We build 1/27 scale radio-controlled touring cars and sell them through hobby dealers. We want a micro steering servo, complete with mount and servo saver, as an upgrade kit that dealers can fit and repair.

1. Volume is 1,500 kits a year. The works cost should stay under 45 euros a kit, with no more than 15,000 euros of tooling.
2. Without its lead, the kit must fit a space 42 mm across the car, 35 mm along it and 19 mm high, and weigh no more than 18 g.
3. The chassis takes three M2.5 screws from below, in a row along the car. From the link end their spacing is 4.5 mm, then 5.3 mm.
4. The steering axis lies parallel to that row, 6.6 mm above the chassis and 12.9 mm to the left of the row, looking toward the link.
5. The link's ball stud cuts its own thread in a 1.6 mm hole, 8.5 mm from the axis. The arm's front face is 13.2 mm ahead of the nearest chassis hole.
6. Travel is 90 degrees to each side for pulses of 500 to 2,500 microseconds.
7. On 6 V it must turn at 660 degrees a second unloaded, give 0.2 N m for a few seconds and 0.06 N m lastingly, and carry 0.5 kg at the link.
8. The receiver supplies 4.8 to 6 V and about 4.5 W, through a three-way plug of 1.5 mm pitch. The lead needs at least 40 mm free.
9. When a wheel is hit, the steering must give way at 10 to 15 N at the link, in both directions, and centre itself again.
10. It runs in dust and carpet fluff, not in water.
11. A dealer must be able to change the gears with hand tools and without soldering.
12. The servo is to be black and the mount blue, in colours that don't rub off.

**Design reasoning**

**Working under a 6.6 mm axis**

The link sits 8.5 mm from the axis, so 0.2 N m is 0.2 / 0.0085 = 24 N there and the lasting 0.06 N m is 7 N. The 0.5 kg load needs 0.5 × 9.81 × 0.0085 = 0.042 N m, which the lasting torque covers. The hard case is a wheel hitting a kerb, which can ask for far more than the motor ever gives.

The axis height shapes everything. A case standing on end would have to keep its length under 19 mm, and motor, gears and position sensor need about 23 mm. So the servo lies on a broad side. With a 1.6 mm base beneath it, half the case may be 5 mm, and the case becomes 23 × 10 mm. The saver turns beyond the mount, over the bare chassis. Its 6.1 mm radius leaves 0.5 mm.

**245:1 in a 10 mm case**

A coreless motor of 8 × 10 mm gives 27,000 rpm and stalls at 1.5 mN m and 0.75 A on 6 V. For 660 degrees a second, or 110 rpm, I need about 245:1.

Four stages would be fewer parts. With eight-tooth pinions of module 0.3 they need 32-tooth wheels, 9.9 mm over the tips. With play and walls that makes a case over 11 mm thick and leaves less than 1 mm for the base. Five stages, one of 7:18 and four of 8:25, keep the wheels to 7.8 mm. Strung out in a line, their centres would add up to 3.75 + 4 × 4.95 = 23.6 mm, more than the whole case. So I fold them onto two fixed pins, two compound gears on each, and motor to output takes 13.65 mm. One module throughout means one size of hob.

At stall the last mesh carries 0.2 / 0.00375 = 53 N along the pitch line. I estimate 1,920 MPa on its flanks and 1,540 MPa in the mesh before it. Both are made of case-hardened steel, 9310 for the output gear and 16MnCr5 for the rest. The earlier meshes carry far less, so their wheels and the motor's pinion are brass and their other pinions phosphor bronze. Each wheel is pressed onto its pinion's turned-down teeth, which key it.

The output gear is one piece from spline to tail. Its rear shank has to pass the wheels on the middle pin, 4.95 mm away with a tip radius of 3.9 mm. At 1.8 mm diameter it clears them by 0.15 mm, and by slightly less at its root fillet. It runs in a 4 × 7 × 2.5 ball bearing in front and a 1.5 × 5 × 2 behind. At stall, with the arm in its worst position, the mesh and the link's overhang put about 28 N on the small one, against a static rating of 50 N. That bends the shank by 28 × 4.7 / 0.573 = about 230 MPa, or 345 at the root fillet's notch, against a core yield of about 950.

A potentiometer sits behind the small bearing and is turned by a D on the output gear's tail. It therefore reads the output itself, without the gears' play, and the D pulls out by hand. A hardened pin in the output gear runs in a track in the cover and meets its ends at 93 degrees, just beyond the controlled travel.

**Three milled shells**

Moulded or cast shells would take three tools out of a small budget, and bearing and pin seats would still need machining. At 1,500 a year I mill the gear cover, main case and rear cover from 6061-T6. The metal holds the gear centres with walls of 0.5 to 1 mm, and anodising gives the lasting black. In the main case, everything that sets gear centres is cut in one set-up, including the motor's 3 mm nose hole. The motor goes in from behind with its pinion on, so that pinion is topped to 2.9 mm to pass the hole.

The motor ends 13.2 mm behind the ears' seam. A flat rear cover would have its inner floor at 13.1 mm, so the cover steps out by 0.9 mm over the motor only. The control board lies beside the motor there, soldered to the potentiometer's legs. Polyester film keeps the electrics off the metal. The three wires leave through a squeezed rubber grommet, with about 50 mm free. No cable crosses a moving joint.

The mount is also milled 6061, anodised blue. It is 3 mm thick where the chassis screws need thread and 1.6 mm under the servo. Two posts take the ears' M2 screws.

**Giving way to a kerb**

A friction clutch would slip at the right torque but not find centre again. I use C-shaped springs that clasp two lugs, one on a splined hub and one on the arm. A blow from either side spreads the springs, and they close again. One strip with the torque of three would be 0.35 × ∛3 = 0.50 mm thick, and its strain would rise by the same 1.44. Three nested strips of 0.35 × 6.3 mm reach 0.69%, or about 1,420 MPa, at 30 degrees. That is already close to what spring steel bears.

I estimate that the saver yields at 0.10 N m, or 12 N at the link. This is above the lasting torque, so normal steering stays firm. At full stall torque the arm lags by about 21 degrees, as the 24 N there exceeds the 15 N limit for yielding. The buyer has yet to be asked whether that lag may stand.

Hub, arm with cup, and cap are glass-filled nylon. They are small and intricate, and worth three little moulds. Their bearing surfaces are finished by cutting, to 0.03 mm of play. The cap is welded on, so a worn saver is replaced whole.

**Putting it together and taking it apart**

Pins and small bearing are pressed into the main case. Motor and potentiometer are glued in from behind, board and wires soldered, and the rear cover put on. The four compound gears drop on from the front, then the output gear and the gear cover. Four M1.2 screws go from the front through to the rear cover. The servo is then screwed to the mount, and the saver is pushed on and its captive screw driven through a hole in the cup.

To change gears, a dealer removes the saver, the two ear screws and the four case screws. Cover and gears lift off, and nothing is unsoldered. Only the motor's pinion stays behind, pressed on the glued-in motor.

**Against the brief**

- Cost and tooling: not costed, to be done before release against 45 and 15,000 euros. Milled shells, one hob module, two identical middle wheels and only small moulds serve them.
- Space: met, at 37.9 × 31.2 × 17.0 mm of 42 × 35 × 19 with the arm upright, its highest position.
- Mass: estimated at 16 to 17.5 g, to be weighed.
- Chassis holes, axis and link position: met, with holes 4.5 and 5.3 mm apart, the axis 6.6 mm up and 12.9 mm left, and the link 8.5 mm out, 13.2 mm ahead.
- Travel: met, 90 degrees each way before the stop at 93. A full blow at the end of travel can push the arm to the stop and the saver 30 degrees further. The arm's tip then clears the chassis by less than 0.1 mm. Play can use that up, so the tip must be slimmer. The stop pin takes the rest of such a blow, and its strength has to be worked out. The controller's scaling of the pulses is to be tested.
- Speed: missed slightly, as 27,000 / 245 gives 660 degrees a second only without friction. A faster motor with the same 1.5 mN m must be found and tested, though 4.5 W allows it 28,600 rpm at most.
- Peak torque: 1.5 mN m × 245 × 0.55 = 0.20 N m. The 55% efficiency is assumed and the winding's heating left out, so to be tested.
- Lasting torque: the motor's heating is to be tested. The 0.5 kg load needs 0.042 N m of it.
- Supply: 6 V × 0.75 A = 4.5 W, and about 0.02 W for the logic. Met as a round figure at stall. A sudden reversal at full speed would draw up to about 1.5 A, so the controller caps the current at 0.75 A, which makes reversals a little slower.
- Plug and lead: met, at 1.5 mm pitch and with about 50 mm free of the 40 needed.
- Saver: 12 N by estimate, within 10 to 15 N, to be tested along with the springs' fatigue.
- Dust: stepped lips and the grommet, but no gaskets. To be tested.
- Gear change: met for the four compound gears and the output gear. Missed for the motor's pinion, which can only be changed with the glued and soldered motor. The rear cover must clamp the motor in place of the glue, and its two wires must plug into the board, so that motor and pinion come out together. Room for that plug has to be worked out.
- Colours: anodised, wear to be tested.

The weakest point is a blow that uses up the saver's 30 degrees. It then drives the gears backwards, at an estimated 0.67 N m. That is over three times stall, and takes the small bearing to about 95 N and the front one to about 230 N, both beyond their static ratings, and the shank to about 780 MPa, which may bend one of 16MnCr5. A bent shank would keep the steering from centring, so the output gear is made of 9310, whose core yields at about 950 MPa. I want that fifth in hand, as the 0.67 N m rests on the assumed 55% efficiency and leaves out the rotor's inertia. The fillet's notch takes the 780 MPa to about 1,170 locally, so a larger radius has to be worked out. Stronger bearings or bronze bushes must replace both overloaded ones, and a blow test must show whether the shank stays straight and the steering still centres. More travel would need a thicker spring pack than the cup can hold. The contact ratio is also low, about 1.15 by estimate with all play taken up, so the teeth need an endurance test. There is no brake, and the servo holds only while powered.

I have yet to put the clamped, faster motor and its plug, the slimmer arm tip, the larger fillet and the stronger bearings or bushes into the model that follows, and I won't release it without them.

design.py (build123d, millimetres) builds the pieces and their assembly, and ends with product, the parts list, where each made piece names the folder of its shop programs. Its other words: bodies: what moves as one, the first standing still; joins: how the copies of a body hold; joints: a tree, each at 0 in the pose drawn; stops: copies that meet at the end of a range; couples: gears, screws, belts and cables; springs: their two ends; cables: drawn only; order: each copy with the way it comes from, and how far; show: about six seconds of the product at work; stands: false if it is held, hung or bolted down; mounted: what a wall, door or bench holds; part_of: the larger machine; yearly: how many are made in a year; spec: the ratings, loads, sizes and flows of such a product; drives: what moves each axis; tools: tool points with their payload. Part 1 of 2:

FILE: design.py
"""Micro steering servo with saver and aluminium mount, for a 1/27 scale touring car.

x runs along the case, y along the shaft, z up. The servo's pieces are built with their Z along the
shaft, toward the saver; their levels count from the seam where the ears bear on the posts.
"""

import math

from build123d import *


# ---- Case
CASE_L, CASE_T, MAIN_EDGE, REAR_EDGE = 23, 10, 0.4, 0.25
COVER_H, MAIN_H, REAR_H = 4.7, 9.2, 4.5
REAR_STEP, STEP_X = 0.9, 1.1  # the rear cover steps out at 45 degrees over the motor
EAR_SPAN, EAR_T, EAR_R, EAR_PITCH, EAR_HOLE = 32, 1.1, 1.8, 28, 2.2
SCREW_X, SCREW_Y = 10.5, 4
CASE_SCREW, CASE_SCREW_L, CASE_SCREW_PITCH = 1.2, 16, 0.25
CASE_SCREW_HOLE, NOTCH_R, NOTCH_DEPTH = 1.3, 1, 0.7
CASE_TAP_DRILL, CASE_TAP_DEPTH, CASE_DRILL_DEPTH = 0.95, 3.2, 3.65
WALL = 0.6
ROOM_L, ROOM_W = 22, CASE_T - 2 * WALL  # inside both covers
LIP_H, LIP_PLAY = 0.5, 0.03
FRONT_LIP_FROM, REAR_LIP_FROM, REAR_LIP_TO = -3.4, -9.2, 8
BOSS_H, OUTPUT_BOSS_R, MIDDLE_BOSS_R = 2.8, 4.3, 2.6
PIN_BOSS_H, PIN_BOSS_R = 1, 1.1
BOSS_BLEND, BOSS_ROOT, BOSS_EDGE = 1.6, 0.5, 0.2
LEAD_IN = 0.1

# ---- Gear train
MODULE = 0.3
STAGES = [(7, 18), (8, 25), (8, 25), (8, 25), (8, 25)]  # teeth of pinion and wheel, from the motor on: 245:1
SHIFT, TIP_RELIEF = 0.5, 0.1  # pinions are shifted out and topped, wheels shifted in
BACKLASH, PRESSURE_ANGLE = 0.03, 20
CENTRES = [MODULE * (pinion + wheel) / 2 for pinion, wheel in STAGES]
OUTPUT_X = -7
MIDDLE_X = OUTPUT_X + CENTRES[4]
FIRST_X = MIDDLE_X + CENTRES[1]
MOTOR_X = FIRST_X + CENTRES[0]
DECK, CEILING, CEILING_R = -2, 3.9, 0.5  # floor and roof of the gear room; 0.5 of metal stays to the screw heads' seats
END_PLAY, RUNNING_PLAY, SLIP = 0.05, 0.03, 0.02
PRESS, PIN_PRESS, LIGHT_PRESS = 0.02, 0.015, 0.01
PIN, PIN_SEAT, PIN_ROOM = 1.2, 1.25, 0.15  # the seat in the cover, and its room beyond the pin's end
FIRST_PIN_L, FIRST_PIN_AT, MIDDLE_PIN_L, MIDDLE_PIN_AT = 8, -2.9, 10, -4
# Axis, rear end and front end: each pin is pressed onto the floor of a blind hole in the deck
PINS = [(FIRST_X, FIRST_PIN_AT, FIRST_PIN_AT + FIRST_PIN_L), (MIDDLE_X, MIDDLE_PIN_AT, MIDDLE_PIN_AT + MIDDLE_PIN_L)]
GEAR_BORE, SLEEVE_D = PIN + RUNNING_PLAY, 1.9
SEAT_D, WHEEL_BORE = 2.3, 2  # each wheel is pressed on its pinion's turned-down teeth, which key it
BORE_RELIEF_D, BORE_RELIEF_L = 1.3, 1.2  # the fourth pinion's bore is wider from its foot on, where the hardened wheel closes it
# Compound gears, two on each pin: axis, the wheel's width, and the levels of the pinion's foot, shoulder, teeth's end and top.
# The last two meshes are case hardened: their flanks bear 1540 and 1920 MPa at stall, 840 and 1050 MPa at the rated torque.
GEARS = {
    1: dict(x=FIRST_X, width=0.6, foot=DECK + END_PLAY, shoulder=-1.25, teeth=-0.25, top=-0.25),
    2: dict(x=MIDDLE_X, width=0.75, foot=DECK + END_PLAY, shoulder=-0.3, teeth=0.7, top=0.7),
    3: dict(x=FIRST_X, width=0.75, foot=-0.2, shoulder=0.65, teeth=2, top=CEILING - END_PLAY),
    4: dict(x=MIDDLE_X, width=1, foot=0.75, shoulder=1.85, teeth=CEILING - END_PLAY, top=CEILING - END_PLAY, relieved=True),
}
MOTOR_PINION_AT, MOTOR_PINION_W = -2.4, 1.9
MOTOR_PINION_SEAT, MOTOR_PINION_VENT = 1.4, 0.6  # the shaft's end stops on the step between them
RECESS_PLAY, PINION_RECESS_R = 0.1, 2

# ---- Output gear and its bearings
OUTPUT_AT, OUTPUT_W, OUTPUT_EDGE = 2, 1.8, 0.25
TOP_BEARING = (4, 7, 2.5)  # MR74ZZ: bore, outside, width
LOW_BEARING = (1.5, 5, 2)
TOP_SEAT, LOW_SEAT = TOP_BEARING[1] - LIGHT_PRESS, LOW_BEARING[1] - LIGHT_PRESS  # N7
TOP_BEARING_AT, COLLAR_D, SHAFT_HOLE = 4.9, 4.4, 4.6
JOURNAL_D, TAIL_D = TOP_BEARING[0] - 0.01, LOW_BEARING[0] - 0.01  # g6: cover and gear lift off by hand
SHANK_D, SHANK_ROOT, SHANK_AT = 1.8, 0.3, DECK + 2 * END_PLAY  # passes the wheels on the middle pin; 230 MPa at stall
TAIL_AT, D_AT, D_FLAT = -6.4, -4.1, 1.1  # behind its bearing the tail ends in a D, this thick, which only turns the potentiometer
RING_RELIEF_D, RING_RELIEF = 5.2, 0.1  # the seat's floor keeps off the inner ring
SPLINE_D, SPLINE_TEETH, SPLINE_AT, SPLINE_TOP = 3.9, 15, 8.2, 11  # 15T micro servo spline
FLUTE_D, FLUTE_DEPTH = 1, 0.18
SAVER_SCREW, SAVER_SCREW_L, SAVER_SCREW_PITCH, SAVER_SCREW_HEAD = 2, 5, 0.4, 3.5
OUTPUT_TAP_DRILL, OUTPUT_TAP_DEPTH, OUTPUT_DRILL_DEPTH = 1.6, 4.25, 4.9
STOP_PIN, STOP_PIN_L, STOP_PIN_SEAT, STOP_R = 0.8, 2, 1.2, 2.6  # hardened: 690 MPa at stall; pressed onto the floor of its seat
STOP_PIN_AT = OUTPUT_AT + OUTPUT_W - STOP_PIN_SEAT
STOP_ANGLE = 180 + 180 / STAGES[4][1]  # under a tooth that never meshes
STOP_SLOT_W, STOP_SLOT_ANGLE = 1, 91  # the pin meets the track's ends at 93 degrees
STEER = 90  # to each side, for 500 to 2500 microseconds

# ---- Motor, potentiometer, board and lead
MOTOR_D, MOTOR_L, MOTOR_AT, MOTOR_SHAFT, MOTOR_SHAFT_L = 8, 10, -3.2, 1, 12
MOTOR_NOSE, MOTOR_NOSE_H, MOTOR_CAP_D, MOTOR_CAP_H = 3, 0.6, 6.6, 0.8  # the nose, g6 in a reamed hole, sets the first mesh's centres
MOTOR_TAG = (-1.2, 1.8, 0.6)  # x, y to each side, height
MOTOR_BORE = MOTOR_D + 0.1
POT_D, POT_H, POT_AT = 7.5, 3.2, -5
POT_NOSE, POT_NOSE_H, POT_NOSE_HOLE, POT_SHAFT_D, POT_SHAFT_L = 3, 0.8, 3.05, 2.4, 3.4
POT_PEG, POT_PEG_X, POT_PEG_H, POT_PEG_HOLE = 0.8, 3.1, 0.5, 0.9
POT_LEG, POT_LEG_X, POT_LEG_PITCH, POT_LEG_HOLE = 0.45, 2.4, 1.8, 0.7
POT_ROOM_FROM, POT_ROOM_TO, POT_ROOM_W, CORNER_R = -10.8, 1.7, 8, 1.6
BOARD_FROM, BOARD_TO, BOARD_W, BOARD_T, BOARD_AT = -9.4, 2.3, 8.4, 0.8, -11.1
LEAD_PAD_X, MOTOR_PAD = -7.4, (1.4, 2.6)
FILM_T, FILM_MARGIN = 0.1, 0.2
WIRE, WIRE_PITCH, WIRE_AT, MOTOR_WIRE = 1.2, 1.25, -11.75, 0.5
GROMMET_W, GROMMET_TO, GROMMET_SQUEEZE = 5.2, -9.6, 0.2  # drawn free: the case squeezes it onto the wires
MOTOR_ROOM_FROM = 2.3
SEAM = -MAIN_H
REAR_FLOOR = SEAM - REAR_H + WALL

# ---- Saver: arm and cup are one moulding, which turns on both ends of the hub; a cap closes it behind
SAVER_R, SAVER_FLAT, SAVER_SLOPE, RIDGE_R, SHOULDER_R = 6.1, 5.5, 33, 2.5, 2.5
ARM_AT, ARM_T, ARM_REACH, ARM_TIP_R = 8.7, 1.2, 8.5, 1.9
LINK_HOLE, LINK_BOSS_R, LINK_BOSS_H = 1.6, 1.7, 0.5
CUP_AT = ARM_AT + ARM_T
CUP_H, CUP_EDGE, CUP_ROOT, CUP_HOLE, CUP_HOLE_EDGE = 6.4, 0.55, 0.4, 2.3, 0.3
CUP_WALL, CUP_END, DRAFT, ROOT_R = 0.7, 0.8, 0.5, 0.2
CAP_D, CAP_T, CAP_SEAT = 11.3, 0.9, 0.3
SAVER_PLAY = 0.1  # at each end of hub and springs, and round the lugs
FRONT_BORE, FRONT_BORE_L, REAR_BORE = 4.6, 1, 5.3  # the arm's bearings, finished after moulding: 0.04 mm of lost motion at the link
HUB_R, HUB_EDGE, HUB_WEB, HUB_WELL, SCREW_CLEARANCE = 3.5, 0.3, 1.4, 3.6, 2.2
LUG_R, LUG_ANGLE, LUG_H, LUG_GAP, LUG_EDGE = 4.6, 18, 3.1, 0.15, 0.25
LUG_CORE, LUG_CORE_R = 1, 4.4  # the arm's lug is cored, so that the cup's end doesn't sink over it
WEDGE_TIP, WEDGE_H = 0.8, 1.8  # the hub's lug begins as a wedge, which spreads the free springs from their gap of 1.4
# The arm's lug and a stud opposite run in two notches of the hub, whose 4 mm2 of stop bear 37 MPa when 0.67 N m drives the gears back
SAVE, STUD_ANGLE, STOP_IN_R = 30, 40, 2.5
SPRING_T, SPRING_W, SPRING_AT = 0.35, 6.3, ARM_AT + CAP_SEAT + SAVER_PLAY
SPRING_R = {"inner": 3.52, "middle": 3.89, "outer": 4.26}  # inside radii as fitted; at the stop they spread to 5.25 outside
SPRING_LEG = 0.5  # straight at both ends
# Degrees that each closes when free. The arm yields at 0.1 N m and holds the motor's stall at 21 degrees;
# at the stop the springs give 0.23 N m, at a strain of 0.69%.
SPRING_PRELOAD = {"inner": 12, "middle": 15.5, "outer": 19}
HUB_AT = TOP_BEARING_AT + TOP_BEARING[2]
HUB_H, HUB_FLOOR = SPRING_W - FRONT_BORE_L, SPLINE_TOP + HUB_WEB - SPRING_AT

# ---- Mount
BASE_T, PAD_T = 1.6, 3  # the saver turns 0.5 clear of the chassis
AXIS_Z = BASE_T + CASE_T / 2
PAD_X, PAD_FRONT, PAD_BACK, MOUNT_EDGE = -21.9, 1.4, 14.9, 0.2
PAD_FRONT_R, PAD_BACK_R = 1.7, 1.1
POST_W, POST_DEPTH = 3.8, 6
PAD_TO = (POST_W - EAR_PITCH) / 2
CHASSIS_X, CHASSIS_Y, CHASSIS_SCREW, CHASSIS_PITCH, CHASSIS_SINK = -19.9, (3.3, 7.8, 13.1), 2.5, 0.45, 2.8
POCKET_X, POCKET_BACK, POCKET_DEPTH, POCKET_EDGE = (-17.2, -13.6), 13.7, 1.2, 0.3
TAPER_X, TAPER_R = (-6, 6), 4  # the base narrows to the far post
EAR_SCREW, EAR_SCREW_L, EAR_SCREW_PITCH, EAR_SCREW_HEAD = 2, 5, 0.4, 4

# ---- Plug: three ways at the 1.5 mm pitch of JST ZH
PLUG_L, PLUG_W, PLUG_T, PLUG_PITCH = 5.4, 5, 2.8, 1.5
PLUG_FLANGE, PLUG_FLANGE_L, PLUG_RIB = 6.8, 1, 0.7
CONTACT = (4.2, 1.5, 1.1)
PLUG_AT, PLUG_TURN, PLUG_LEAN = (15.1, 18.3, AXIS_Z), -59, 16
# The lead's middle wire, from the case round to the plug: x, y and heading
LEAD_WAY = [(-11.2, -WIRE_AT, 180), (-14.2, 17.5, 88), (-12.2, 25.2, 54), (-5, 31, 22), (0.8, 32, -2), (6.6, 29.9, -38), (11, 24.8, -56)]

SCREWS = [(sx * SCREW_X, sy * SCREW_Y) for sx in (-1, 1) for sy in (-1, 1)]
EARS = [(side * EAR_PITCH / 2, 0) for side in (-1, 1)]
POT_LEGS = [(OUTPUT_X + POT_LEG_X, k * POT_LEG_PITCH) for k in (-1, 0, 1)]
UP = (Align.CENTER, Align.CENTER, Align.MIN)
DOWN = (Align.CENTER, Align.CENTER, Align.MAX)
LEFT = (Align.MIN, Align.CENTER)


def polar(r, angle):
    return r * math.cos(math.radians(angle)), r * math.sin(math.radians(angle))


def tip_d(teeth, shift):
    return MODULE * (teeth + 2 + 2 * shift) - (TIP_RELIEF if shift > 0 else 0)


def wheel_tip_d(stage):
    return tip_d(STAGES[stage][1], -SHIFT)


def level(z):
    return Plane.XY.offset(z)


def edges_at(part, z):
    return [e for e in part.edges() if abs(e.bounding_box().min.Z - z) < 1e-3 and abs(e.bounding_box().max.Z - z) < 1e-3]


def circle_at(part, z, d):
    return [e for e in edges_at(part, z) if e.geom_type == GeomType.CIRCLE and abs(e.radius - d / 2) < 1e-4]


# ---------------------------------------------------------------- Sketches
def case_outline(edge=0):
    with BuildSketch() as sketch:
        Rectangle(CASE_L, CASE_T)
        if edge:
            chamfer(sketch.vertices(), edge)
    return sketch.sketch


def ear_outline():
    with BuildSketch() as sketch:
        RectangleRounded(EAR_SPAN, CASE_T, EAR_R)
    return sketch.sketch


def room_outline(play=0):
    with BuildSketch() as sketch:
        SlotOverall(ROOM_L - 2 * play, ROOM_W - 2 * play)
    return sketch.sketch


def gear_room():
    with BuildSketch() as sketch:
        with Locations(((OUTPUT_X + MOTOR_X) / 2, 0)):
            SlotCenterToCenter(MOTOR_X - OUTPUT_X, wheel_tip_d(4) + 2 * RECESS_PLAY)
    return sketch.sketch


def lip_seat():
    """In the gear cover, for the main case's lip."""
    end = (ROOM_L - ROOM_W) / 2
    with BuildSketch() as sketch:
        with Locations(((FRONT_LIP_FROM + end) / 2, 0)):
            SlotCenterToCenter(end - FRONT_LIP_FROM, ROOM_W)
    return sketch.sketch


def boss_outline(with_pin_boss):
    with BuildSketch() as sketch:
        with Locations((OUTPUT_X, 0)):
            Circle(OUTPUT_BOSS_R)
        with Locations((MIDDLE_X, 0)):
            Circle(MIDDLE_BOSS_R)
        fillet([v for v in sketch.vertices() if abs(v.Y) > 1], BOSS_BLEND)
        if with_pin_boss:
            with Locations(((MIDDLE_X + FIRST_X) / 2, 0)):
                SlotCenterToCenter(FIRST_X - MIDDLE_X, 2 * PIN_BOSS_R)
            fillet([v for v in sketch.vertices() if abs(abs(v.Y) - PIN_BOSS_R) < 1e-4 and v.X < FIRST_X - 1], BOSS_BLEND)
    return sketch.sketch


def screw_notches():
    """Seats of the four screw heads, open to both sides of their corners."""
    with BuildSketch() as sketch:
        for x, y in SCREWS:
            out = math.degrees(math.atan2(math.copysign(1, y), math.copysign(1, x)))
            SlotCenterPoint(Vector(x, y) + Vector(polar(NOTCH_R, out)), (x, y), 2 * NOTCH_R)
    return sketch.sketch


def stop_slot():
    with BuildSketch() as sketch:
        with BuildLine(mode=Mode.PRIVATE):
            way = CenterArc((OUTPUT_X, 0), STOP_R, STOP_ANGLE - STOP_SLOT_ANGLE, 2 * STOP_SLOT_ANGLE)
        SlotArc(way, STOP_SLOT_W)
    return sketch.sketch


def gear_recess():
    """Room in the deck for the wheels and the motor's pinion."""
    with BuildSketch() as sketch:
        with Locations((OUTPUT_X, 0), (MIDDLE_X, 0), (FIRST_X, 0)):
            Circle(wheel_tip_d(1) / 2 + RECESS_PLAY)
        with Locations((MOTOR_X, 0)):
            Circle(PINION_RECESS_R)
        fillet([v for v in sketch.vertices() if abs(v.Y) > 1], 0.5)
    return sketch.sketch


def lip_outline(start, end):
    with BuildSketch() as sketch:
        add(room_outline(LIP_PLAY))
        with Locations((start, 0)):
            Rectangle(end - start, CASE_T, align=LEFT, mode=Mode.INTERSECT)
    return sketch.sketch


def pot_room():
    with BuildSketch() as sketch:
        with Locations((POT_ROOM_FROM + POT_ROOM_W / 2, 0)):
            Rectangle(POT_ROOM_TO - POT_ROOM_FROM - POT_ROOM_W / 2, POT_ROOM_W, align=LEFT)
        fillet(sketch.vertices().group_by(Axis.X)[-1], CORNER_R)
        with Locations((POT_ROOM_FROM + POT_ROOM_W / 2, 0)):
            Circle(POT_ROOM_W / 2)
    return sketch.sketch


def motor_room(play=0):
    with BuildSketch() as sketch:
        add(room_outline(play))
        with Locations((MOTOR_ROOM_FROM + play, 0)):
            Rectangle(CASE_L, CASE_T, align=LEFT, mode=Mode.INTERSECT)
        fillet(sketch.vertices().group_by(Axis.X)[0], CORNER_R - play)
    return sketch.sketch


def board_outline():
    with BuildSketch() as sketch:
        add(room_outline((ROOM_W - BOARD_W) / 2))
        with Locations((BOARD_FROM, 0)):
            Rectangle(BOARD_TO - BOARD_FROM, CASE_T, align=LEFT, mode=Mode.INTERSECT)
    return sketch.sketch


def gear_outline(teeth, shift):
    """Involute teeth, with one tooth centred on +X."""
    alpha = math.radians(PRESSURE_ANGLE)
    pitch_r = MODULE * teeth / 2
    base_r, tip_r, root_r = pitch_r * math.cos(alpha), tip_d(teeth, shift) / 2, pitch_r - MODULE * (1.25 - shift)
    thickness = MODULE * (math.pi / 2 + 2 * shift * math.tan(alpha)) - (BACKLASH if shift < 0 else 0)

    def half_angle(r):
        roll = math.acos(min(base_r / r, 1))
        return math.degrees(thickness / (2 * pitch_r) + math.tan(alpha) - alpha - math.tan(roll) + roll)

    step, foot = 360 / teeth, half_angle(base_r)
    flank = [base_r + (tip_r - base_r) * k for k in (0, 0.45, 1)]
    with BuildLine() as tooth:
        for side in (-1, 1):
            Line(polar(root_r, side * foot), polar(base_r, side * foot))
            ThreePointArc(*[polar(r, side * half_angle(r)) for r in flank])
        ThreePointArc(*[polar(tip_r, side * half_angle(tip_r)) for side in (-1, 0, 1)])
        ThreePointArc(*[polar(root_r, angle) for angle in (foot, step / 2, step - foot)])
    with BuildSketch() as sketch:
        make_face([edge.rotate(Axis.Z, k * step) for k in range(teeth) for edge in tooth.edges()])
    return sketch.sketch


def seat_outline(n, d):
    """The teeth of pinion n, turned down to d."""
    with BuildSketch() as sketch:
        add(gear_outline(STAGES[n][0], SHIFT))
        Circle(d / 2, mode=Mode.INTERSECT)
    return sketch.sketch


def wheel_bore(n):
    with BuildSketch() as sketch:
        add(seat_outline(n, SEAT_D), rotation=180 / STAGES[n][0])
        Circle(WHEEL_BORE / 2)
    return sketch.sketch


def spline_outline(play=0):
    with BuildSketch() as sketch:
        Circle(SPLINE_D / 2 + play)
        with PolarLocations(SPLINE_D / 2 - FLUTE_DEPTH + FLUTE_D / 2, SPLINE_TEETH):
            Circle(FLUTE_D / 2 - play, mode=Mode.SUBTRACT)
    return sketch.sketch


def d_outline(play=0):
    with BuildSketch() as sketch:
        Circle(TAIL_D / 2 + play)
        with Locations((D_FLAT - TAIL_D / 2 + play, 0)):
            Rectangle(TAIL_D, 2 * TAIL_D, align=LEFT, mode=Mode.SUBTRACT)
    return sketch.sketch


def sector(inner, outer, middle, half):
    """Part of a ring, `half` degrees to each side of the direction `middle`."""
    with BuildSketch() as sketch:
        with BuildLine():
            inside, outside = [ThreePointArc(*[polar(r, middle + k * half) for k in (-1, 0, 1)]) for r in (inner, outer)]
            Line(inside @ 0, outside @ 0)
            Line(inside @ 1, outside @ 1)
        make_face()
    return sketch.sketch


def cup_outline(inset=0):
    """A circle with a roof of two flats and a round ridge on the arm's side."""
    peak = (SAVER_FLAT - inset) / math.cos(math.radians(SAVER_SLOPE))
    eaves = peak - 2 * SAVER_R * math.tan(math.radians(SAVER_SLOPE))
    with BuildSketch() as sketch:
        Polygon((0, peak), (-2 * SAVER_R, eaves), (-2 * SAVER_R, -2 * SAVER_R), (2 * SAVER_R, -2 * SAVER_R), (2 * SAVER_R, eaves), align=None)
        fillet(sketch.vertices().sort_by(Axis.Y)[-1], RIDGE_R - inset)
        Circle(SAVER_R - inset, mode=Mode.INTERSECT)
        fillet([v for v in sketch.vertices() if abs(v.X) > SAVER_R / 2 and v.Y > 1], SHOULDER_R - inset)
    return sketch.sketch


def arm_outline():
    lean = math.degrees(math.asin((SAVER_R - ARM_TIP_R) / ARM_REACH))
    (x0, y0), (x1, y1) = polar(SAVER_R, lean), polar(ARM_TIP_R, lean)
    with BuildSketch() as sketch:
        with BuildLine():
            ThreePointArc((-x0, y0), (0, -SAVER_R), (x0, y0))
            ThreePointArc((-x1, ARM_REACH + y1), (0, ARM_REACH + ARM_TIP_R), (x1, ARM_REACH + y1))
            for side in (-1, 1):
                Line((side * x0, y0), (side * x1, ARM_REACH + y1))
        make_face()
    return sketch.sketch


def mount_outline():
    end = (EAR_PITCH + POST_W) / 2
    with BuildSketch() as sketch:
        Polygon((PAD_X, PAD_FRONT), (end, PAD_FRONT), (end, POST_DEPTH), (TAPER_X[1], POST_DEPTH), (TAPER_X[0], PAD_BACK), (PAD_X, PAD_BACK), align=None)
        fillet([v for v in sketch.vertices() if round(v.X, 3) in TAPER_X], TAPER_R)
        front, back = sketch.vertices().group_by(Axis.X)[0].sort_by(Axis.Y)
        fillet(front, PAD_FRONT_R)
        fillet(sketch.vertices().sort_by_distance(back)[0], PAD_BACK_R)
    return sketch.sketch


def pad_outline():
    with BuildSketch() as sketch:
        add(mount_outline())
        with Locations((PAD_TO, 0)):
            Rectangle(EAR_SPAN, 3 * PAD_BACK, align=LEFT, mode=Mode.SUBTRACT)
    return sketch.sketch


def post_outline(x):
    """Seen from the front."""
    with BuildSketch() as sketch:
        with Locations((x, AXIS_Z)):
            Circle(POST_W / 2)
            Rectangle(POST_W, AXIS_Z, align=(Align.CENTER, Align.MAX))
    return sketch.sketch


def pocket_outline():
    with BuildSketch() as sketch:
        with Locations((POCKET_X[0], POST_DEPTH + POCKET_EDGE + 0.1)):
            RectangleRounded(POCKET_X[1] - POCKET_X[0], POCKET_BACK - POST_DEPTH - POCKET_EDGE - 0.1, CORNER_R, align=Align.MIN)
    return sketch.sketch


# ---------------------------------------------------------------- Mount and case
def make_mount():
    with BuildPart() as mount:
        extrude(mount_outline(), BASE_T)
        extrude(pad_outline(), PAD_T)
        chamfer([e for e in edges_at(mount, PAD_T) if e.center().X < PAD_TO - 0.01], MOUNT_EDGE)
        with BuildSketch(level(PAD_T)):
            add(pocket_outline())
        extrude(amount=-POCKET_DEPTH, mode=Mode.SUBTRACT)
        chamfer(mount.faces().sort_by(Axis.Z)[-1].inner_wires()[0].edges(), POCKET_EDGE)
        with BuildSketch(Plane.XZ.offset(-PAD_FRONT)):
            add([post_outline(x) for x, _ in EARS])
        extrude(amount=PAD_FRONT - POST_DEPTH)
        with Locations(*[Plane.XZ * Pos(x, AXIS_Z) for x, _ in EARS]):
            Cylinder(POST_W / 2, PAD_FRONT, align=DOWN)  # the ears' seats
            CounterSinkHole(EAR_SCREW / 2, EAR_SCREW / 2 + LEAD_IN, POST_DEPTH + 1, 90)
        with Locations(*[(CHASSIS_X, y, PAD_T) for y in CHASSIS_Y]):  # M2.5, to the chassis
            CounterSinkHole(CHASSIS_SCREW / 2, CHASSIS_SINK / 2, PAD_T + 1, 90)
    return mount.part


def make_gear_cover():
    top = COVER_H + BOSS_H
    with BuildPart() as cover:
        with BuildSketch():
            Rectangle(EAR_SPAN, CASE_T)
        extrude(amount=COVER_H)
        with BuildSketch(level(COVER_H)):
            add(boss_outline(True))
        extrude(amount=PIN_BOSS_H)
        with BuildSketch(level(COVER_H)):
            add(boss_outline(False))
        extrude(amount=BOSS_H)
        fillet(cover.faces().filter_by(Plane.XY).filter_by_position(Axis.Z, COVER_H - 0.01, COVER_H + 0.01)[0].inner_wires()[0].edges(), BOSS_ROOT)
        chamfer(edges_at(cover, top), BOSS_EDGE)
        with BuildSketch(level(EAR_T)):  # the ears stay
            Rectangle(EAR_SPAN, CASE_T)
            add(case_outline(), mode=Mode.SUBTRACT)
        extrude(amount=top, mode=Mode.SUBTRACT)
        fillet([e for e in cover.edges().filter_by(Axis.Z) if abs(e.center().X) > EAR_SPAN / 2 - 0.01], EAR_R)
        extrude(lip_seat(), LIP_H + RECESS_PLAY, mode=Mode.SUBTRACT)
        extrude(gear_room(), CEILING, mode=Mode.SUBTRACT)
        fillet(edges_at(cover, CEILING), CEILING_R)
        with BuildSketch(level(COVER_H - NOTCH_DEPTH)):
            add(screw_notches())
        extrude(amount=top, mode=Mode.SUBTRACT)
        with Locations((OUTPUT_X, 0, top)):  # bearing seat
            CounterBoreHole(SHAFT_HOLE / 2, TOP_SEAT / 2, top - TOP_BEARING_AT, top - CEILING)
        chamfer(circle_at(cover, top, TOP_SEAT), LEAD_IN)
        with Locations((OUTPUT_X, 0, TOP_BEARING_AT)):
            Cylinder(RING_RELIEF_D / 2, RING_RELIEF, align=DOWN, mode=Mode.SUBTRACT)
        with BuildSketch(level(CEILING)):  # the stop pin's track
            add(stop_slot())
        extrude(amount=TOP_BEARING_AT - CEILING, mode=Mode.SUBTRACT)
        for x, _, end in PINS:
            with Locations((x, 0, CEILING)):
                Cylinder(PIN_SEAT / 2, end + PIN_ROOM - CEILING, align=UP, mode=Mode.SUBTRACT)
        with Locations(*SCREWS):
            Hole(CASE_SCREW_HOLE / 2)
        with Locations(*EARS):
            Hole(EAR_HOLE / 2)
    return cover.part


def make_main_case():
    with BuildPart() as case:
        extrude(case_outline(MAIN_EDGE), -MAIN_H)
        extrude(lip_outline(FRONT_LIP_FROM, CASE_L / 2), LIP_H)
        with BuildSketch(level(SEAM)):
            add(lip_outline(REAR_LIP_FROM, REAR_LIP_TO))
        extrude(amount=-LIP_H)
        with BuildSketch(level(DECK)):
            add(gear_recess())
        extrude(amount=LIP_H - DECK, mode=Mode.SUBTRACT)
        with BuildSketch(level(POT_AT)):
            add(pot_room())
        extrude(amount=-MAIN_H, mode=Mode.SUBTRACT)
        with Locations((MOTOR_X, 0, MOTOR_AT)):
            Cylinder(MOTOR_BORE / 2, MAIN_H, align=DOWN, mode=Mode.SUBTRACT)
            Hole(MOTOR_NOSE / 2)
        chamfer(circle_at(case, MOTOR_AT, MOTOR_NOSE), LEAD_IN)
        with Locations((OUTPUT_X, 0, DECK)):  # bearing seat
            CounterBoreHole(POT_NOSE_HOLE / 2, LOW_SEAT / 2, LOW_BEARING[2], MAIN_H)
        chamfer(circle_at(case, DECK, LOW_SEAT), LEAD_IN)
        for x, floor, _ in PINS:
            with Locations((x, 0, floor)):
                Cylinder((PIN - PIN_PRESS) / 2, DECK - floor, align=UP, mode=Mode.SUBTRACT)
        with Locations((OUTPUT_X + POT_PEG_X, 0, POT_AT)):
            Cylinder(POT_PEG_HOLE / 2, POT_PEG_H + LEAD_IN, align=UP, mode=Mode.SUBTRACT)
        with Locations(*SCREWS):
            Hole(CASE_SCREW_HOLE / 2)
    return case.part


def make_rear_cover():
    with BuildPart() as cover:
        extrude(case_outline(REAR_EDGE), -REAR_H - REAR_STEP)
        with BuildSketch(Plane.XZ):
            Polygon((-CASE_L, -REAR_H), (-CASE_L, -REAR_H - REAR_STEP), (STEP_X + REAR_STEP, -REAR_H - REAR_STEP), (STEP_X, -REAR_H), align=None)
        extrude(amount=CASE_T, both=True, mode=Mode.SUBTRACT)
        extrude(room_outline(), WALL - REAR_H, mode=Mode.SUBTRACT)
        extrude(motor_room(), WALL - REAR_H - REAR_STEP, dir=(0, 0, 1), mode=Mode.SUBTRACT)
        with Locations((-CASE_L / 2, 0)):  # the lead's notch
            Box(GROMMET_W, GROMMET_W, REAR_H - WALL, align=DOWN, mode=Mode.SUBTRACT)
        with Locations(*SCREWS):  # M1.2
            Hole(CASE_SCREW / 2, CASE_TAP_DEPTH)
            Hole(CASE_TAP_DRILL / 2, CASE_DRILL_DEPTH)
    return cover.part


# ---------------------------------------------------------------- Gears
def make_motor_pinion():
    with BuildPart() as pinion:
        extrude(gear_outline(STAGES[0][0], SHIFT), MOTOR_PINION_W)
        Hole(MOTOR_PINION_VENT / 2)
        Cylinder((MOTOR_SHAFT - PIN_PRESS) / 2, MOTOR_PINION_SEAT, align=UP, mode=Mode.SUBTRACT)
        chamfer(circle_at(pinion, 0, MOTOR_SHAFT - PIN_PRESS), LEAD_IN)
    return pinion.part


def make_pinion(n):
    """Pinion of compound gear n, with the seat of its wheel; the origin is on the shoulder between them."""
    gear = GEARS[n]
    with BuildPart() as pinion:
        Cylinder(SLEEVE_D / 2, gear["shoulder"] - gear["foot"], align=DOWN)
        extrude(seat_outline(n, SEAT_D + PRESS), gear["width"], dir=(0, 0, -1))
        extrude(gear_outline(STAGES[n][0], SHIFT), gear["teeth"] - gear["shoulder"])
        if gear["top"] > gear["teeth"]:  # a sleeve up to the cover keeps it in mesh
            Cylinder(SLEEVE_D / 2, gear["top"] - gear["shoulder"], align=UP)
        Hole(GEAR_BORE / 2)
        if gear.get("relieved"):
            with Locations((0, 0, gear["foot"] - gear["shoulder"])):
                Cylinder(BORE_RELIEF_D / 2, BORE_RELIEF_L, align=UP, mode=Mode.SUBTRACT)
    return pinion.part


def make_wheel(n):
    with BuildPart() as wheel:
        extrude(gear_outline(STAGES[n - 1][1], -SHIFT), -GEARS[n]["width"])
        CounterSinkHole(WHEEL_BORE / 2, SEAT_D / 2 + END_PLAY, 2 * GEARS[n]["width"], 90)
        extrude(wheel_bore(n), GEARS[n]["width"], dir=(0, 0, -1), mode=Mode.SUBTRACT)
    return wheel.part


def make_pinion_1():
    return make_pinion(1)


def make_pinion_2():
    return make_pinion(2)


def make_pinion_3():
    return make_pinion(3)


def make_pinion_4():
    return make_pinion(4)


def make_first_wheel():
    return make_wheel(1)


def make_middle_wheel():
    """For gears 2 and 3."""
    return make_wheel(2)


def make_fourth_wheel():
    return make_wheel(4)


def make_output_gear():
    """One piece from the spline to the tail, between its two ball bearings; the origin is on the wheel's rear face."""
    top, tail, tip_r = SPLINE_TOP - OUTPUT_AT, TAIL_AT - OUTPUT_AT, wheel_tip_d(4) / 2
    with BuildPart() as gear:
        extrude(gear_outline(STAGES[4][1], -SHIFT), OUTPUT_W)
        with BuildSketch(Plane.XZ):  # the tips clear the gear room's round corner
            Polygon((tip_r - OUTPUT_EDGE, OUTPUT_W), (tip_r + OUTPUT_EDGE, OUTPUT_W - 2 * OUTPUT_EDGE), (tip_r + OUTPUT_EDGE, OUTPUT_W), align=None)
        revolve(axis=Axis.Z, mode=Mode.SUBTRACT)
        Cylinder(SPLINE_D / 2, top, align=UP)
        chamfer(edges_at(gear, top), 2 * LEAD_IN)
        with BuildSketch(level(SPLINE_AT - OUTPUT_AT)):
            Circle(SPLINE_D)
            add(spline_outline(), mode=Mode.SUBTRACT)
        extrude(amount=top, mode=Mode.SUBTRACT)
        Cylinder(JOURNAL_D / 2, SPLINE_AT - OUTPUT_AT, align=UP)
        Cylinder(COLLAR_D / 2, TOP_BEARING_AT - OUTPUT_AT, align=UP)
        Cylinder(SHANK_D / 2, OUTPUT_AT - SHANK_AT, align=DOWN)
        fillet(circle_at(gear, 0, SHANK_D), SHANK_ROOT)
        Cylinder(TAIL_D / 2, -tail, align=DOWN)
        chamfer(edges_at(gear, tail), 2 * LEAD_IN)
        with BuildSketch(level(D_AT - OUTPUT_AT)):
            with Locations((D_FLAT - TAIL_D / 2, 0)):
                Rectangle(TAIL_D, TAIL_D, align=LEFT)
        extrude(amount=TAIL_AT - D_AT, mode=Mode.SUBTRACT)
        with Locations((0, 0, top)):  # M2
            Hole(SAVER_SCREW / 2, OUTPUT_TAP_DEPTH)
            Hole(OUTPUT_TAP_DRILL / 2, OUTPUT_DRILL_DEPTH)
        with Locations((*polar(STOP_R, STOP_ANGLE), OUTPUT_W)):
            Hole((STOP_PIN - LIGHT_PRESS) / 2, STOP_PIN_SEAT)
    return gear.part


# ---------------------------------------------------------------- Saver
def make_saver_hub():
    """. The origin is at the springs' rear edge."""
    notch_r = STOP_IN_R - SAVER_PLAY
    with BuildPart() as lug:
        extrude(sector(STOP_IN_R, LUG_R, 90, LUG_ANGLE), LUG_H, dir=(0, 0, 1))
        with BuildSketch(Plane.XZ):
            half = LUG_R * math.sin(math.radians(LUG_ANGLE)) + LEAD_IN
            Polygon((WEDGE_TIP / 2, 0), (half, WEDGE_H), (half, LUG_H), (-half, LUG_H), (-half, WEDGE_H), (-WEDGE_TIP / 2, 0), align=None)
        extrude(amount=SAVER_R, both=True, mode=Mode.INTERSECT)
    with BuildPart() as hub:
        Cylinder(HUB_R, HUB_H, align=UP)
        chamfer(edges_at(hub, 0), HUB_EDGE)
        add(lug.part)
        with BuildSketch(level(LUG_H)):  # the notches that end the arm's travel
            add([sector(notch_r, LUG_R, 90, LUG_ANGLE + SAVE), sector(notch_r, LUG_R, 270, STUD_ANGLE + SAVE)])
        extrude(amount=HUB_H, mode=Mode.SUBTRACT)
        Cylinder((FRONT_BORE - RUNNING_PLAY) / 2, SPRING_W, align=UP)
        Cylinder((REAR_BORE - RUNNING_PLAY) / 2, SPRING_AT - HUB_AT, align=DOWN)
        chamfer(edges_at(hub, SPRING_W) + edges_at(hub, HUB_AT - SPRING_AT), LEAD_IN)
        with Locations((0, 0, SPRING_W)):  # the well for the screw's head
            Hole(HUB_WELL / 2, SPRING_W - HUB_FLOOR)
        with BuildSketch(level(SPLINE_AT - SPRING_AT)):  # 15T spline, 3.9 mm: a push fit
            add(spline_outline(-LIGHT_PRESS / 2))
        extrude(amount=SPLINE_TOP - SPLINE_AT, mode=Mode.SUBTRACT)
        with Locations((0, 0, SPLINE_AT + LEAD_IN - SPRING_AT)):
            Cylinder(TOP_BEARING[0] / 2 + END_PLAY, SPRING_AT, align=DOWN, mode=Mode.SUBTRACT)
        Hole(SCREW_CLEARANCE / 2)
    return hub.part


def make_saver_arm():
    """The arm with its cup. The origin is on the arm's front face."""
    mouth, end, stops = CAP_SEAT - ARM_T, CUP_H - CUP_END, SPRING_AT + LUG_H + LUG_GAP - CUP_AT
    with BuildPart() as lug:  # stands in the springs' gap and reaches into the ridge
        with BuildSketch(level(stops)):
            add(sector(STOP_IN_R, SAVER_R, 90, LUG_ANGLE))
        extrude(amount=end - stops)
        chamfer([e for e in edges_at(lug, stops) if e.geom_type == GeomType.LINE], LUG_EDGE)
        extrude(cup_outline(CUP_WALL / 2), end, mode=Mode.INTERSECT)
    with BuildPart() as arm:
        Cylinder(ARM_REACH + 2 * ARM_TIP_R, ARM_T, align=DOWN)
        extrude(cup_outline(), CUP_H, taper=DRAFT)
        fillet([e for e in edges_at(arm, 0) if (e @ 0).length < ARM_REACH], CUP_ROOT)
        chamfer(edges_at(arm, CUP_H), CUP_EDGE)
        extrude(arm_outline(), CUP_H, both=True, mode=Mode.INTERSECT)
        with Locations((0, ARM_REACH)):
            Cylinder(LINK_BOSS_R, ARM_T + LINK_BOSS_H, align=DOWN)
            CounterSinkHole(LINK_HOLE / 2, LINK_HOLE / 2 + LEAD_IN, 2 * ARM_T, 90)
        with BuildSketch(level(mouth)):
            add(cup_outline(CUP_WALL))
        extrude(amount=end - mouth, taper=DRAFT, mode=Mode.SUBTRACT)
        fillet(edges_at(arm, end), ROOT_R)
        with Locations((0, 0, mouth)):  # the cap's seat
            Cylinder(CAP_D / 2, CAP_SEAT, align=DOWN, mode=Mode.SUBTRACT)
        add(lug.part)
        with BuildSketch(level(end)):
            with Locations((0, LUG_CORE_R)):
                Circle(LUG_CORE / 2)
        extrude(amount=stops - end, taper=-DRAFT, mode=Mode.SUBTRACT)
        with BuildSketch(level(stops)):  # the stud
            add(sector(STOP_IN_R, HUB_R - SAVER_PLAY, 270, STUD_ANGLE))
        extrude(amount=end - stops)
        with Locations((0, 0, end)):  # the front bearing
            Cylinder(HUB_R - SAVER_PLAY, FRONT_BORE_L, align=DOWN)
            Cylinder(FRONT_BORE / 2, FRONT_BORE_L, align=DOWN, mode=Mode.SUBTRACT)
        chamfer(circle_at(arm, end - FRONT_BORE_L, FRONT_BORE), LEAD_IN)
        Hole(CUP_HOLE / 2)  # for the key to the screw
        fillet(circle_at(arm, CUP_H, CUP_HOLE), CUP_HOLE_EDGE)
    return arm.part


def make_saver_cap():
    """The arm's rear bearing, which shuts hub and springs in. The origin is on its front face."""
    with BuildPart() as cap:
        Cylinder(CAP_D / 2, CAP_T, align=DOWN)  # the bead that melts in the weld is left off
        CounterSinkHole(REAR_BORE / 2, REAR_BORE / 2 + LEAD_IN, 2 * CAP_T, 90)
    return cap.part


def spring_gap(which):
    """From the middle of the lugs to where the spring's curve begins."""
    return LUG_ANGLE + math.degrees(math.atan(SPRING_LEG / SPRING_R[which]))


def make_spring(which):
    """A C of spring strip whose ends press on both lugs."""
    r, gap = SPRING_R[which], spring_gap(which)
    with BuildPart() as spring:
        with BuildSketch():
            add(sector(r, r + SPRING_T, 270, 180 - gap))
            for side in (-1, 1):
                with PolarLocations(r, 1, 90 + side * gap):
                    Rectangle(SPRING_T, SPRING_LEG, align=(Align.MIN, Align.MAX if side > 0 else Align.MIN))
        extrude(amount=SPRING_W)
    return spring.part


def make_inner_spring():
    return make_spring("inner")


def make_middle_spring():
    return make_spring("middle")


def make_outer_spring():
    return make_spring("outer")


# ---------------------------------------------------------------- Electrics
def make_board():
    with BuildPart() as board:
        extrude(board_outline(), BOARD_T)
        with Locations(*POT_LEGS):
            Hole(POT_LEG_HOLE / 2)
    return board.part


def make_film():
    with BuildPart() as film:
        extrude(board_outline(), FILM_T)
    return film.part


def make_motor_film():
    """Keeps the motor's tags off the cover."""
    with BuildPart() as film:
        extrude(motor_room(FILM_MARGIN), FILM_T, dir=(0, 0, 1))
    return film.part


def make_grommet():
    with BuildPart() as grommet:
        with BuildSketch(level(GROMMET_SQUEEZE)):
            add(room_outline())  # flange
            with Locations((-CASE_L / 2, 0)):
                Rectangle(GROMMET_W, GROMMET_W + GROMMET_SQUEEZE, align=LEFT)
            with Locations((GROMMET_TO, 0)):
                Rectangle(CASE_L, CASE_T, align=LEFT, mode=Mode.SUBTRACT)
        extrude(amount=WALL - REAR_H - 2 * GROMMET_SQUEEZE)
        with BuildSketch(Plane.YZ.offset(GROMMET_TO)):
            with Locations((0, WIRE_AT - SEAM)):
                SlotCenterToCenter(2 * WIRE_PITCH, WIRE)
        extrude(amount=-GROMMET_W, mode=Mode.SUBTRACT)
    return grommet.part


# ---------------------------------------------------------------- Bought parts
def make_motor():
    x, y, height = MOTOR_TAG
    with BuildPart() as can:
        Cylinder(MOTOR_D / 2, MOTOR_L - MOTOR_CAP_H, align=DOWN)
        fillet(can.edges().filter_by(GeomType.CIRCLE), 0.3)
        Cylinder(MOTOR_CAP_D / 2, MOTOR_L, align=DOWN)
        Cylinder((MOTOR_NOSE - SLIP / 2) / 2, MOTOR_NOSE_H, align=UP)
        with Locations((x, y, -MOTOR_L), (x, -y, -MOTOR_L)):  # solder tags
            Box(0.3, 1, height, align=DOWN)
        Hole(MOTOR_SHAFT / 2 + 0.02)  # open behind, where an anvil backs the shaft while the pinion is pressed on
    return can.part


def make_motor_shaft():
    with BuildPart() as shaft:
        with Locations((0, 0, MOTOR_PINION_AT + MOTOR_PINION_SEAT - MOTOR_AT)):
            Cylinder(MOTOR_SHAFT / 2, MOTOR_SHAFT_L, align=DOWN)
        chamfer(shaft.edges().sort_by(Axis.Z)[-1], LEAD_IN)
    return shaft.part


def make_potentiometer():
    with BuildPart() as body:
        Cylinder(POT_D / 2, POT_H, align=DOWN)
        chamfer(body.edges().filter_by(GeomType.CIRCLE), 0.2)
        Cylinder(POT_NOSE / 2, POT_NOSE_H, align=UP)
        with Locations((POT_PEG_X, 0)):
            Cylinder(POT_PEG / 2, POT_PEG_H, align=UP)
        with Locations(*[(x - OUTPUT_X, y, -1) for x, y in POT_LEGS]):
            Cylinder(POT_LEG / 2, POT_AT - BOARD_AT - 0.5, align=DOWN)
        with Locations((0, 0, POT_NOSE_H)):
            Hole(POT_SHAFT_D / 2 + 0.02, POT_SHAFT_L + END_PLAY)
    return body.part


def make_potentiometer_shaft():
    """Hollow: it grips the output gear's D without play."""
    with BuildPart() as shaft:
        with Locations((0, 0, POT_NOSE_H)):
            Cylinder(POT_SHAFT_D / 2, POT_SHAFT_L, align=DOWN)
        extrude(d_outline(-PRESS / 2), POT_SHAFT_L, both=True, mode=Mode.SUBTRACT)
        chamfer(shaft.faces().sort_by(Axis.Z)[-1].inner_wires()[0].edges(), 2 * LEAD_IN)
    return shaft.part


def make_inner_ring(bore, outside, width):
    with BuildPart() as ring:
        Cylinder(bore / 2 + (outside - bore) / 7.5, width, align=UP)
        Hole(bore / 2)
        chamfer(circle_at(ring, 0, bore) + circle_at(ring, width, bore), 0.08)
    return ring.part


def make_outer_ring(bore, outside, width):
    with BuildPart() as ring:
        Cylinder(outside / 2, width, align=UP)
        chamfer(ring.edges().filter_by(GeomType.CIRCLE), LEAD_IN)
        with Locations((0, 0, 0), (0, 0, width)):
            Cylinder(outside / 2 - 0.4, 0.3, mode=Mode.SUBTRACT)
        Hole(bore / 2 + (outside - bore) / 7.5 + 0.03)
    return ring.part


def make_pin(d, length):
    with BuildPart() as pin:
        Cylinder(d / 2, length, align=UP)
        chamfer(pin.edges().filter_by(GeomType.CIRCLE), d / 10)
    return pin.part


def make_case_screw():
    d, length, head, height = CASE_SCREW, CASE_SCREW_L, 1.9, 0.75
    with BuildPart() as screw:
        Cylinder(head / 2, height, align=UP)
        fillet(edges_at(screw, height), height / 2)
        Cylinder(d / 2, length, align=DOWN)
        chamfer(edges_at(screw, -length), d / 8)
        for turn in (0, 90):
            with BuildSketch(Plane.XZ.rotated((0, 0, turn))):
                Polygon((-0.33 * head, height), (-0.1 * head, 0.2 * height), (0.1 * head, 0.2 * height), (0.33 * head, height), align=None)
            extrude(amount=0.08 * head, both=True, mode=Mode.SUBTRACT)
    return screw.part


def make_button_screw(d, length, head):
    rim, crown, height, key = 0.6, 2.1, 1.3, 1.3
    with BuildPart() as screw:
        with BuildSketch(Plane.XZ):
            with BuildLine():
                Polyline((crown / 2, height), (0, height), (0, -length), (d / 2 - 0.25, -length), (d / 2, 0.25 - length), (d / 2, 0), (head / 2, 0), (head / 2, rim))
                RadiusArc((head / 2, rim), (crown / 2, height), -head / 2)
            make_face()
        revolve(axis=Axis.Z)
        with Locations((0, 0, height)):
            Cone(key / 2, key / 2 + 0.2, 0.2, align=DOWN, mode=Mode.SUBTRACT)
        with BuildSketch(level(height)):
            RegularPolygon(key / 2, 6, major_radius=False)
        extrude(amount=-1, mode=Mode.SUBTRACT)
    return screw.part


def make_saver_screw():
    """Captive in the saver. It floats 1.8 in the hub's well, so the spline enters before the thread."""
    return make_button_screw(SAVER_SCREW, SAVER_SCREW_L, SAVER_SCREW_HEAD)


def make_ear_screw():
    return make_button_screw(EAR_SCREW, EAR_SCREW_L, EAR_SCREW_HEAD)


def make_plug():
    """The wires enter at the origin, along +X; the three ways lie along Z."""
    ways = [(0, 0, k * PLUG_PITCH) for k in (-1, 0, 1)]
    along = (Align.MIN, Align.CENTER, Align.CENTER)
    with BuildPart() as plug:
        Box(PLUG_L, PLUG_T, PLUG_W, align=along)
        Box(PLUG_FLANGE_L, PLUG_T, PLUG_FLANGE, align=along)
        with Locations(*[(0, PLUG_T / 2, side * (PLUG_W - PLUG_RIB) / 2) for side in (-1, 1)]):  # keying ribs
            Box(PLUG_L - 0.6, 2 * PLUG_RIB, PLUG_RIB, align=along)
        with Locations((PLUG_L - 1.2, 0.6 - PLUG_T / 2)):  # catches
            Box(1.2, 1.2, PLUG_W + 2 * PLUG_RIB, align=along)
        fillet([e for e in plug.edges().filter_by(Axis.X) if abs(e.center().Z) > PLUG_W / 2 + 0.1], 0.4)
        with Locations(*ways):
            Box(CONTACT[0] + 0.6, CONTACT[1], CONTACT[2] + 0.1, align=along, mode=Mode.SUBTRACT)
            Box(PLUG_L, 0.7, 0.7, align=along, mode=Mode.SUBTRACT)
            with Locations((PLUG_L - 1.5, -PLUG_T / 2)):  # windows of the lances
                Box(0.7, 1.4, 0.8, align=along, mode=Mode.SUBTRACT)
    return plug.part


def make_contact():
    along = (Align.MIN, Align.CENTER, Align.CENTER)
    with BuildPart() as contact:
        Box(*CONTACT, align=along)
        with Locations((CONTACT[0] / 2, 0, 0)):  # socket for the receiver's pin
            Box(CONTACT[0] / 2, 0.6, 0.6, align=along, mode=Mode.SUBTRACT)
    return contact.part


# ---------------------------------------------------------------- Places
def place(x=0, y=0, z=0, turn=0):
    """From the servo's frame to the product's."""
    return Location((0, 0, AXIS_Z), (90, 0, 0)) * Location((x, y, z), (0, 0, turn))


def point(x=0, y=0, z=0):
    return [round(x, 3), round(-z, 3), round(AXIS_Z + y, 3)]


def pinion_turn(stage):
    """Each wheel points a tooth at its pinion, which meets it with a gap."""
    return (0 if stage == 2 else 180) + 180 / STAGES[stage][0]

PLUG_PLACE = Pos(PLUG_AT) * Rot(Z=PLUG_TURN) * Rot(X=-PLUG_LEAN)

if __name__ == "__main__":
    case_screw, ear_screw = make_case_screw(), make_ear_screw()
    middle_wheel, contact = make_middle_wheel(), make_contact()
    assembly = Compound(children=[
        Location() * make_mount(),  # Mount-1
        place() * make_gear_cover(),  # Gear cover-1
        place() * make_main_case(),  # Main case-1
        place(z=SEAM) * make_rear_cover(),  # Rear cover-1
        *[place(x, y, COVER_H - NOTCH_DEPTH, 20) * case_screw for x, y in SCREWS],  # Case screw
        *[place(x, y, EAR_T, 30) * ear_screw for x, y in EARS],  # Ear screw
        place(MOTOR_X, 0, MOTOR_AT) * make_motor(),  # Motor-1
        place(MOTOR_X, 0, MOTOR_AT) * make_motor_shaft(),  # Motor shaft-1
        place(MOTOR_X, 0, MOTOR_PINION_AT, pinion_turn(0)) * make_motor_pinion(),  # Motor pinion-1
        place(FIRST_X, 0, FIRST_PIN_AT) * make_pin(PIN, FIRST_PIN_L),  # First pin-1
        place(MIDDLE_X, 0, MIDDLE_PIN_AT) * make_pin(PIN, MIDDLE_PIN_L),  # Middle pin-1
        place(FIRST_X, 0, GEARS[1]["shoulder"]) * make_first_wheel(),  # First wheel-1
        place(FIRST_X, 0, GEARS[1]["shoulder"], pinion_turn(1)) * make_pinion_1(),  # First pinion-1
        place(MIDDLE_X, 0, GEARS[2]["shoulder"]) * middle_wheel,  # Middle wheel-1
        place(MIDDLE_X, 0, GEARS[2]["shoulder"], pinion_turn(2)) * make_pinion_2(),  # Second pinion-1
        place(FIRST_X, 0, GEARS[3]["shoulder"], 180) * middle_wheel,  # Middle wheel-2
        place(FIRST_X, 0, GEARS[3]["shoulder"], pinion_turn(3)) * make_pinion_3(),  # Third pinion-1
        place(MIDDLE_X, 0, GEARS[4]["shoulder"]) * make_fourth_wheel(),  # Fourth wheel-1
        place(MIDDLE_X, 0, GEARS[4]["shoulder"], pinion_turn(4)) * make_pinion_4(),  # Fourth pinion-1
        place(OUTPUT_X, 0, OUTPUT_AT) * make_output_gear(),  # Output gear-1
        place(OUTPUT_X, 0, STOP_PIN_AT, STOP_ANGLE) * Pos(STOP_R, 0) * make_pin(STOP_PIN, STOP_PIN_L),  # Stop pin-1
        place(OUTPUT_X, 0, TOP_BEARING_AT) * make_outer_ring(*TOP_BEARING),  # Output bearing outer ring-1
        place(OUTPUT_X, 0, TOP_BEARING_AT) * make_inner_ring(*TOP_BEARING),  # Output bearing inner ring-1
        place(OUTPUT_X, 0, DECK - LOW_BEARING[2]) * make_outer_ring(*LOW_BEARING),  # Deck bearing outer ring-1
        place(OUTPUT_X, 0, DECK - LOW_BEARING[2]) * make_inner_ring(*LOW_BEARING),  # Deck bearing inner ring-1
        place(OUTPUT_X, 0, POT_AT) * make_potentiometer(),  # Potentiometer-1
        place(OUTPUT_X, 0, POT_AT) * make_potentiometer_shaft(),  # Potentiometer shaft-1
        place(z=BOARD_AT) * make_board(),  # Control board-1
        place(z=REAR_FLOOR) * make_film(),  # Insulating film-1
        place(z=REAR_FLOOR - REAR_STEP) * make_motor_film(),  # Motor film-1
        place(z=SEAM) * make_grommet(),  # Grommet-1
        place(OUTPUT_X, 0, SPRING_AT) * make_saver_hub(),  # Saver hub-1
        place(OUTPUT_X, 0, CUP_AT) * make_saver_arm(),  # Saver arm-1
        place(OUTPUT_X, 0, ARM_AT + CAP_SEAT) * make_saver_cap(),  # Saver cap-1
        place(OUTPUT_X, 0, SPRING_AT) * make_inner_spring(),  # Inner saver spring-1
        place(OUTPUT_X, 0, SPRING_AT) * make_middle_spring(),  # Middle saver spring-1
        place(OUTPUT_X, 0, SPRING_AT) * make_outer_spring(),  # Outer saver spring-1
        place(OUTPUT_X, 0, SPLINE_TOP + HUB_WEB) * make_saver_screw(),  # Saver screw-1
        PLUG_PLACE * make_plug(),  # Plug housing-1
        *[PLUG_PLACE * Pos(0.6, 0, k * PLUG_PITCH) * contact for k in (-1, 0, 1)],  # Plug contact
    ])

FRONT, BACK = [0, -1, 0], [0, 1, 0]
ORDINALS = ["First", "Second", "Third", "Fourth"]
COMPOUND = {n: [f"{ORDINALS[n - 1]} pinion-1", wheel] for n, wheel in zip(GEARS, ("First wheel-1", "Middle wheel-1", "Middle wheel-2", "Fourth wheel-1"))}
SPRINGS = [f"{which.title()} saver spring-1" for which in SPRING_R]


def thread(male, d, pitch, start, end):
    return {"male": male, "d": d, "pitch": pitch, "from": list(start), "to": list(end)}


def made(folder, material, finish, **more):
    return {"folder": folder, "material": material, "finish": finish, **more}


def hard_pin(d, length):
    return {"bought": f"hardened dowel pin {d} x {length}, ground, 60 HRC", "material": "bearing steel 100Cr6", "finish": "steel"}


def hinge(name, on, moves, x, z, **more):
    return {"name": name, "type": "hinge", "on": on, "moves": moves, "at": point(x, 0, z), "axis": FRONT, **more}


def put(*copies, way=FRONT, travel=20):
    return {"put": list(copies), "from": way, "travel": travel}


def lead_wire(k, finish):
    """Wire k (1 is the upper one) from its pad, through the grommet and round the case into its contact."""
    end = (PLUG_PLACE * Pos(0.7, 0, k * PLUG_PITCH)).position
    heading = (PLUG_PLACE * Pos(1, 0, 0)).position - PLUG_PLACE.position
    way = [["frame", [x, y, AXIS_Z + k * WIRE_PITCH], [*polar(1, angle), 0]] for x, y, angle in LEAD_WAY]
    return {"d": WIRE, "finish": finish,
            "through": [["frame", point(LEAD_PAD_X, k * WIRE_PITCH, WIRE_AT), [-1, 0, 0]], *way, ["frame", list(end), list(heading)]]}


def motor_wire(side, finish):
    x, y, height = MOTOR_TAG
    return {"d": MOTOR_WIRE, "finish": finish, "through": [
        ["frame", point(MOTOR_X + x - 0.2, side * y, MOTOR_AT - MOTOR_L - 0.35), [-1, 0, side * 0.5]],
        ["frame", point(MOTOR_ROOM_FROM + 0.6, side * (MOTOR_PAD[1] + 0.1), REAR_FLOOR + 0.5), [-1, -0.9, 0]],
        ["frame", point(MOTOR_PAD[0], side * MOTOR_PAD[1], BOARD_AT - 0.3), [-1, -0.2, 0]]]}


def spring_ends(which):
    r, z = SPRING_R[which] + SPRING_T / 2, SPRING_AT + SPRING_W / 2
    (x, y) = polar(r, 90 - LUG_ANGLE)
    return {"copy": f"{which.title()} saver spring-1", "from": ["output", point(OUTPUT_X + x, y, z - LUG_H / 4)],
            "to": ["saver", point(OUTPUT_X - x, y, z + LUG_H / 4)], "window": True}


MOTOR = "coreless DC motor 8 x 10, shaft 1, 6 V, 27000 rpm, stall 1.5 mN m at 0.75 A"
POT = "servo potentiometer 7.5 mm, 5k linear, 210 degrees, hollow shaft with a push-fit D bore 1.5 x 1.1"
PLUG = "receiver plug, 3 ways, 1.5 mm pitch, 1 A, with crimp contacts for 26 AWG"
TOP_RING, LOW_RING = "ball bearing MR74ZZ 4 x 7 x 2.5", "ball bearing 691X 1.5 x 5 x 2"
ALUMINIUM, BRASS, BRONZE, STEEL = "aluminium 6061-T6", "brass C360", "phosphor bronze", "case-hardening steel 16MnCr5"
NYLON = "PA6-GF30"
TOUGH_STEEL = "case-hardening steel 9310"  # its core yields at about 950 MPa; a full blow puts 780 on the output gear's shank

product = {
    "name": "Micro steering servo with saver and aluminium mount",
    "yearly": 1500,
    "part_of": "1/27 scale radio-controlled touring car",
    "stands": False,
    "mounted": ["Mount-1"],
    "pieces": {
        "Mount": made("mount", ALUMINIUM, "#2f6fe0 anodised aluminium", threads=[
            *[thread(False, EAR_SCREW, EAR_SCREW_PITCH, (x, 0, AXIS_Z), (x, POST_DEPTH, AXIS_Z)) for x, _ in EARS],
            *[thread(False, CHASSIS_SCREW, CHASSIS_PITCH, (CHASSIS_X, y, PAD_T), (CHASSIS_X, y, 0)) for y in CHASSIS_Y]]),
        "Gear cover": made("gear_cover", ALUMINIUM, "#26262a anodised aluminium"),
        "Main case": made("main_case", ALUMINIUM, "#26262a anodised aluminium"),
        "Rear cover": made("rear_cover", ALUMINIUM, "#26262a anodised aluminium"),
        "Motor pinion": made("motor_pinion", BRASS, "brass"),
        "First pinion": made("pinion_1", BRONZE, "bronze"),
        "Second pinion": made("pinion_2", BRONZE, "bronze"),
        "Third pinion": made("pinion_3", STEEL, "steel"),
        "Fourth pinion": made("pinion_4", STEEL, "steel"),
        "First wheel": made("first_wheel", BRASS, "brass"),
        "Middle wheel": made("middle_wheel", BRASS, "brass"),
        "Fourth wheel": made("fourth_wheel", STEEL, "steel"),
        "Output gear": made("output_gear", TOUGH_STEEL, "steel"),
        "Saver hub": made("saver_hub", NYLON, "black plastic"),
        "Saver arm": made("saver_arm", NYLON, "black plastic"),
        "Saver cap": made("saver_cap", NYLON, "black plastic"),
        **{f"{which.title()} saver spring": made(f"{which}_spring", "spring steel", "blackened steel", flexible=True) for which in SPRING_R},
        "Control board": made("board", "FR4", "green"),
        "Insulating film": made("film", "PET", "clear"),
        "Motor film": made("motor_film", "PET", "clear"),
        "Grommet": made("grommet", "rubber NBR", "black rubber"),
        # All screws go in with removable threadlocker.
        "Case screw": {"bought": "servo case screw M1.2 x 16, cross-recessed pan head, part threaded", "material": "stainless steel", "finish": "stainless steel",
                       "threads": [thread(True, CASE_SCREW, CASE_SCREW_PITCH, (0, 0, 5 - CASE_SCREW_L), (0, 0, -CASE_SCREW_L))]},
        "Ear screw": {"bought": "button head socket screw M2 x 5, head 4", "material": "stainless steel", "finish": "stainless steel",
                      "threads": [thread(True, EAR_SCREW, EAR_SCREW_PITCH, (0, 0, 0), (0, 0, -EAR_SCREW_L))]},
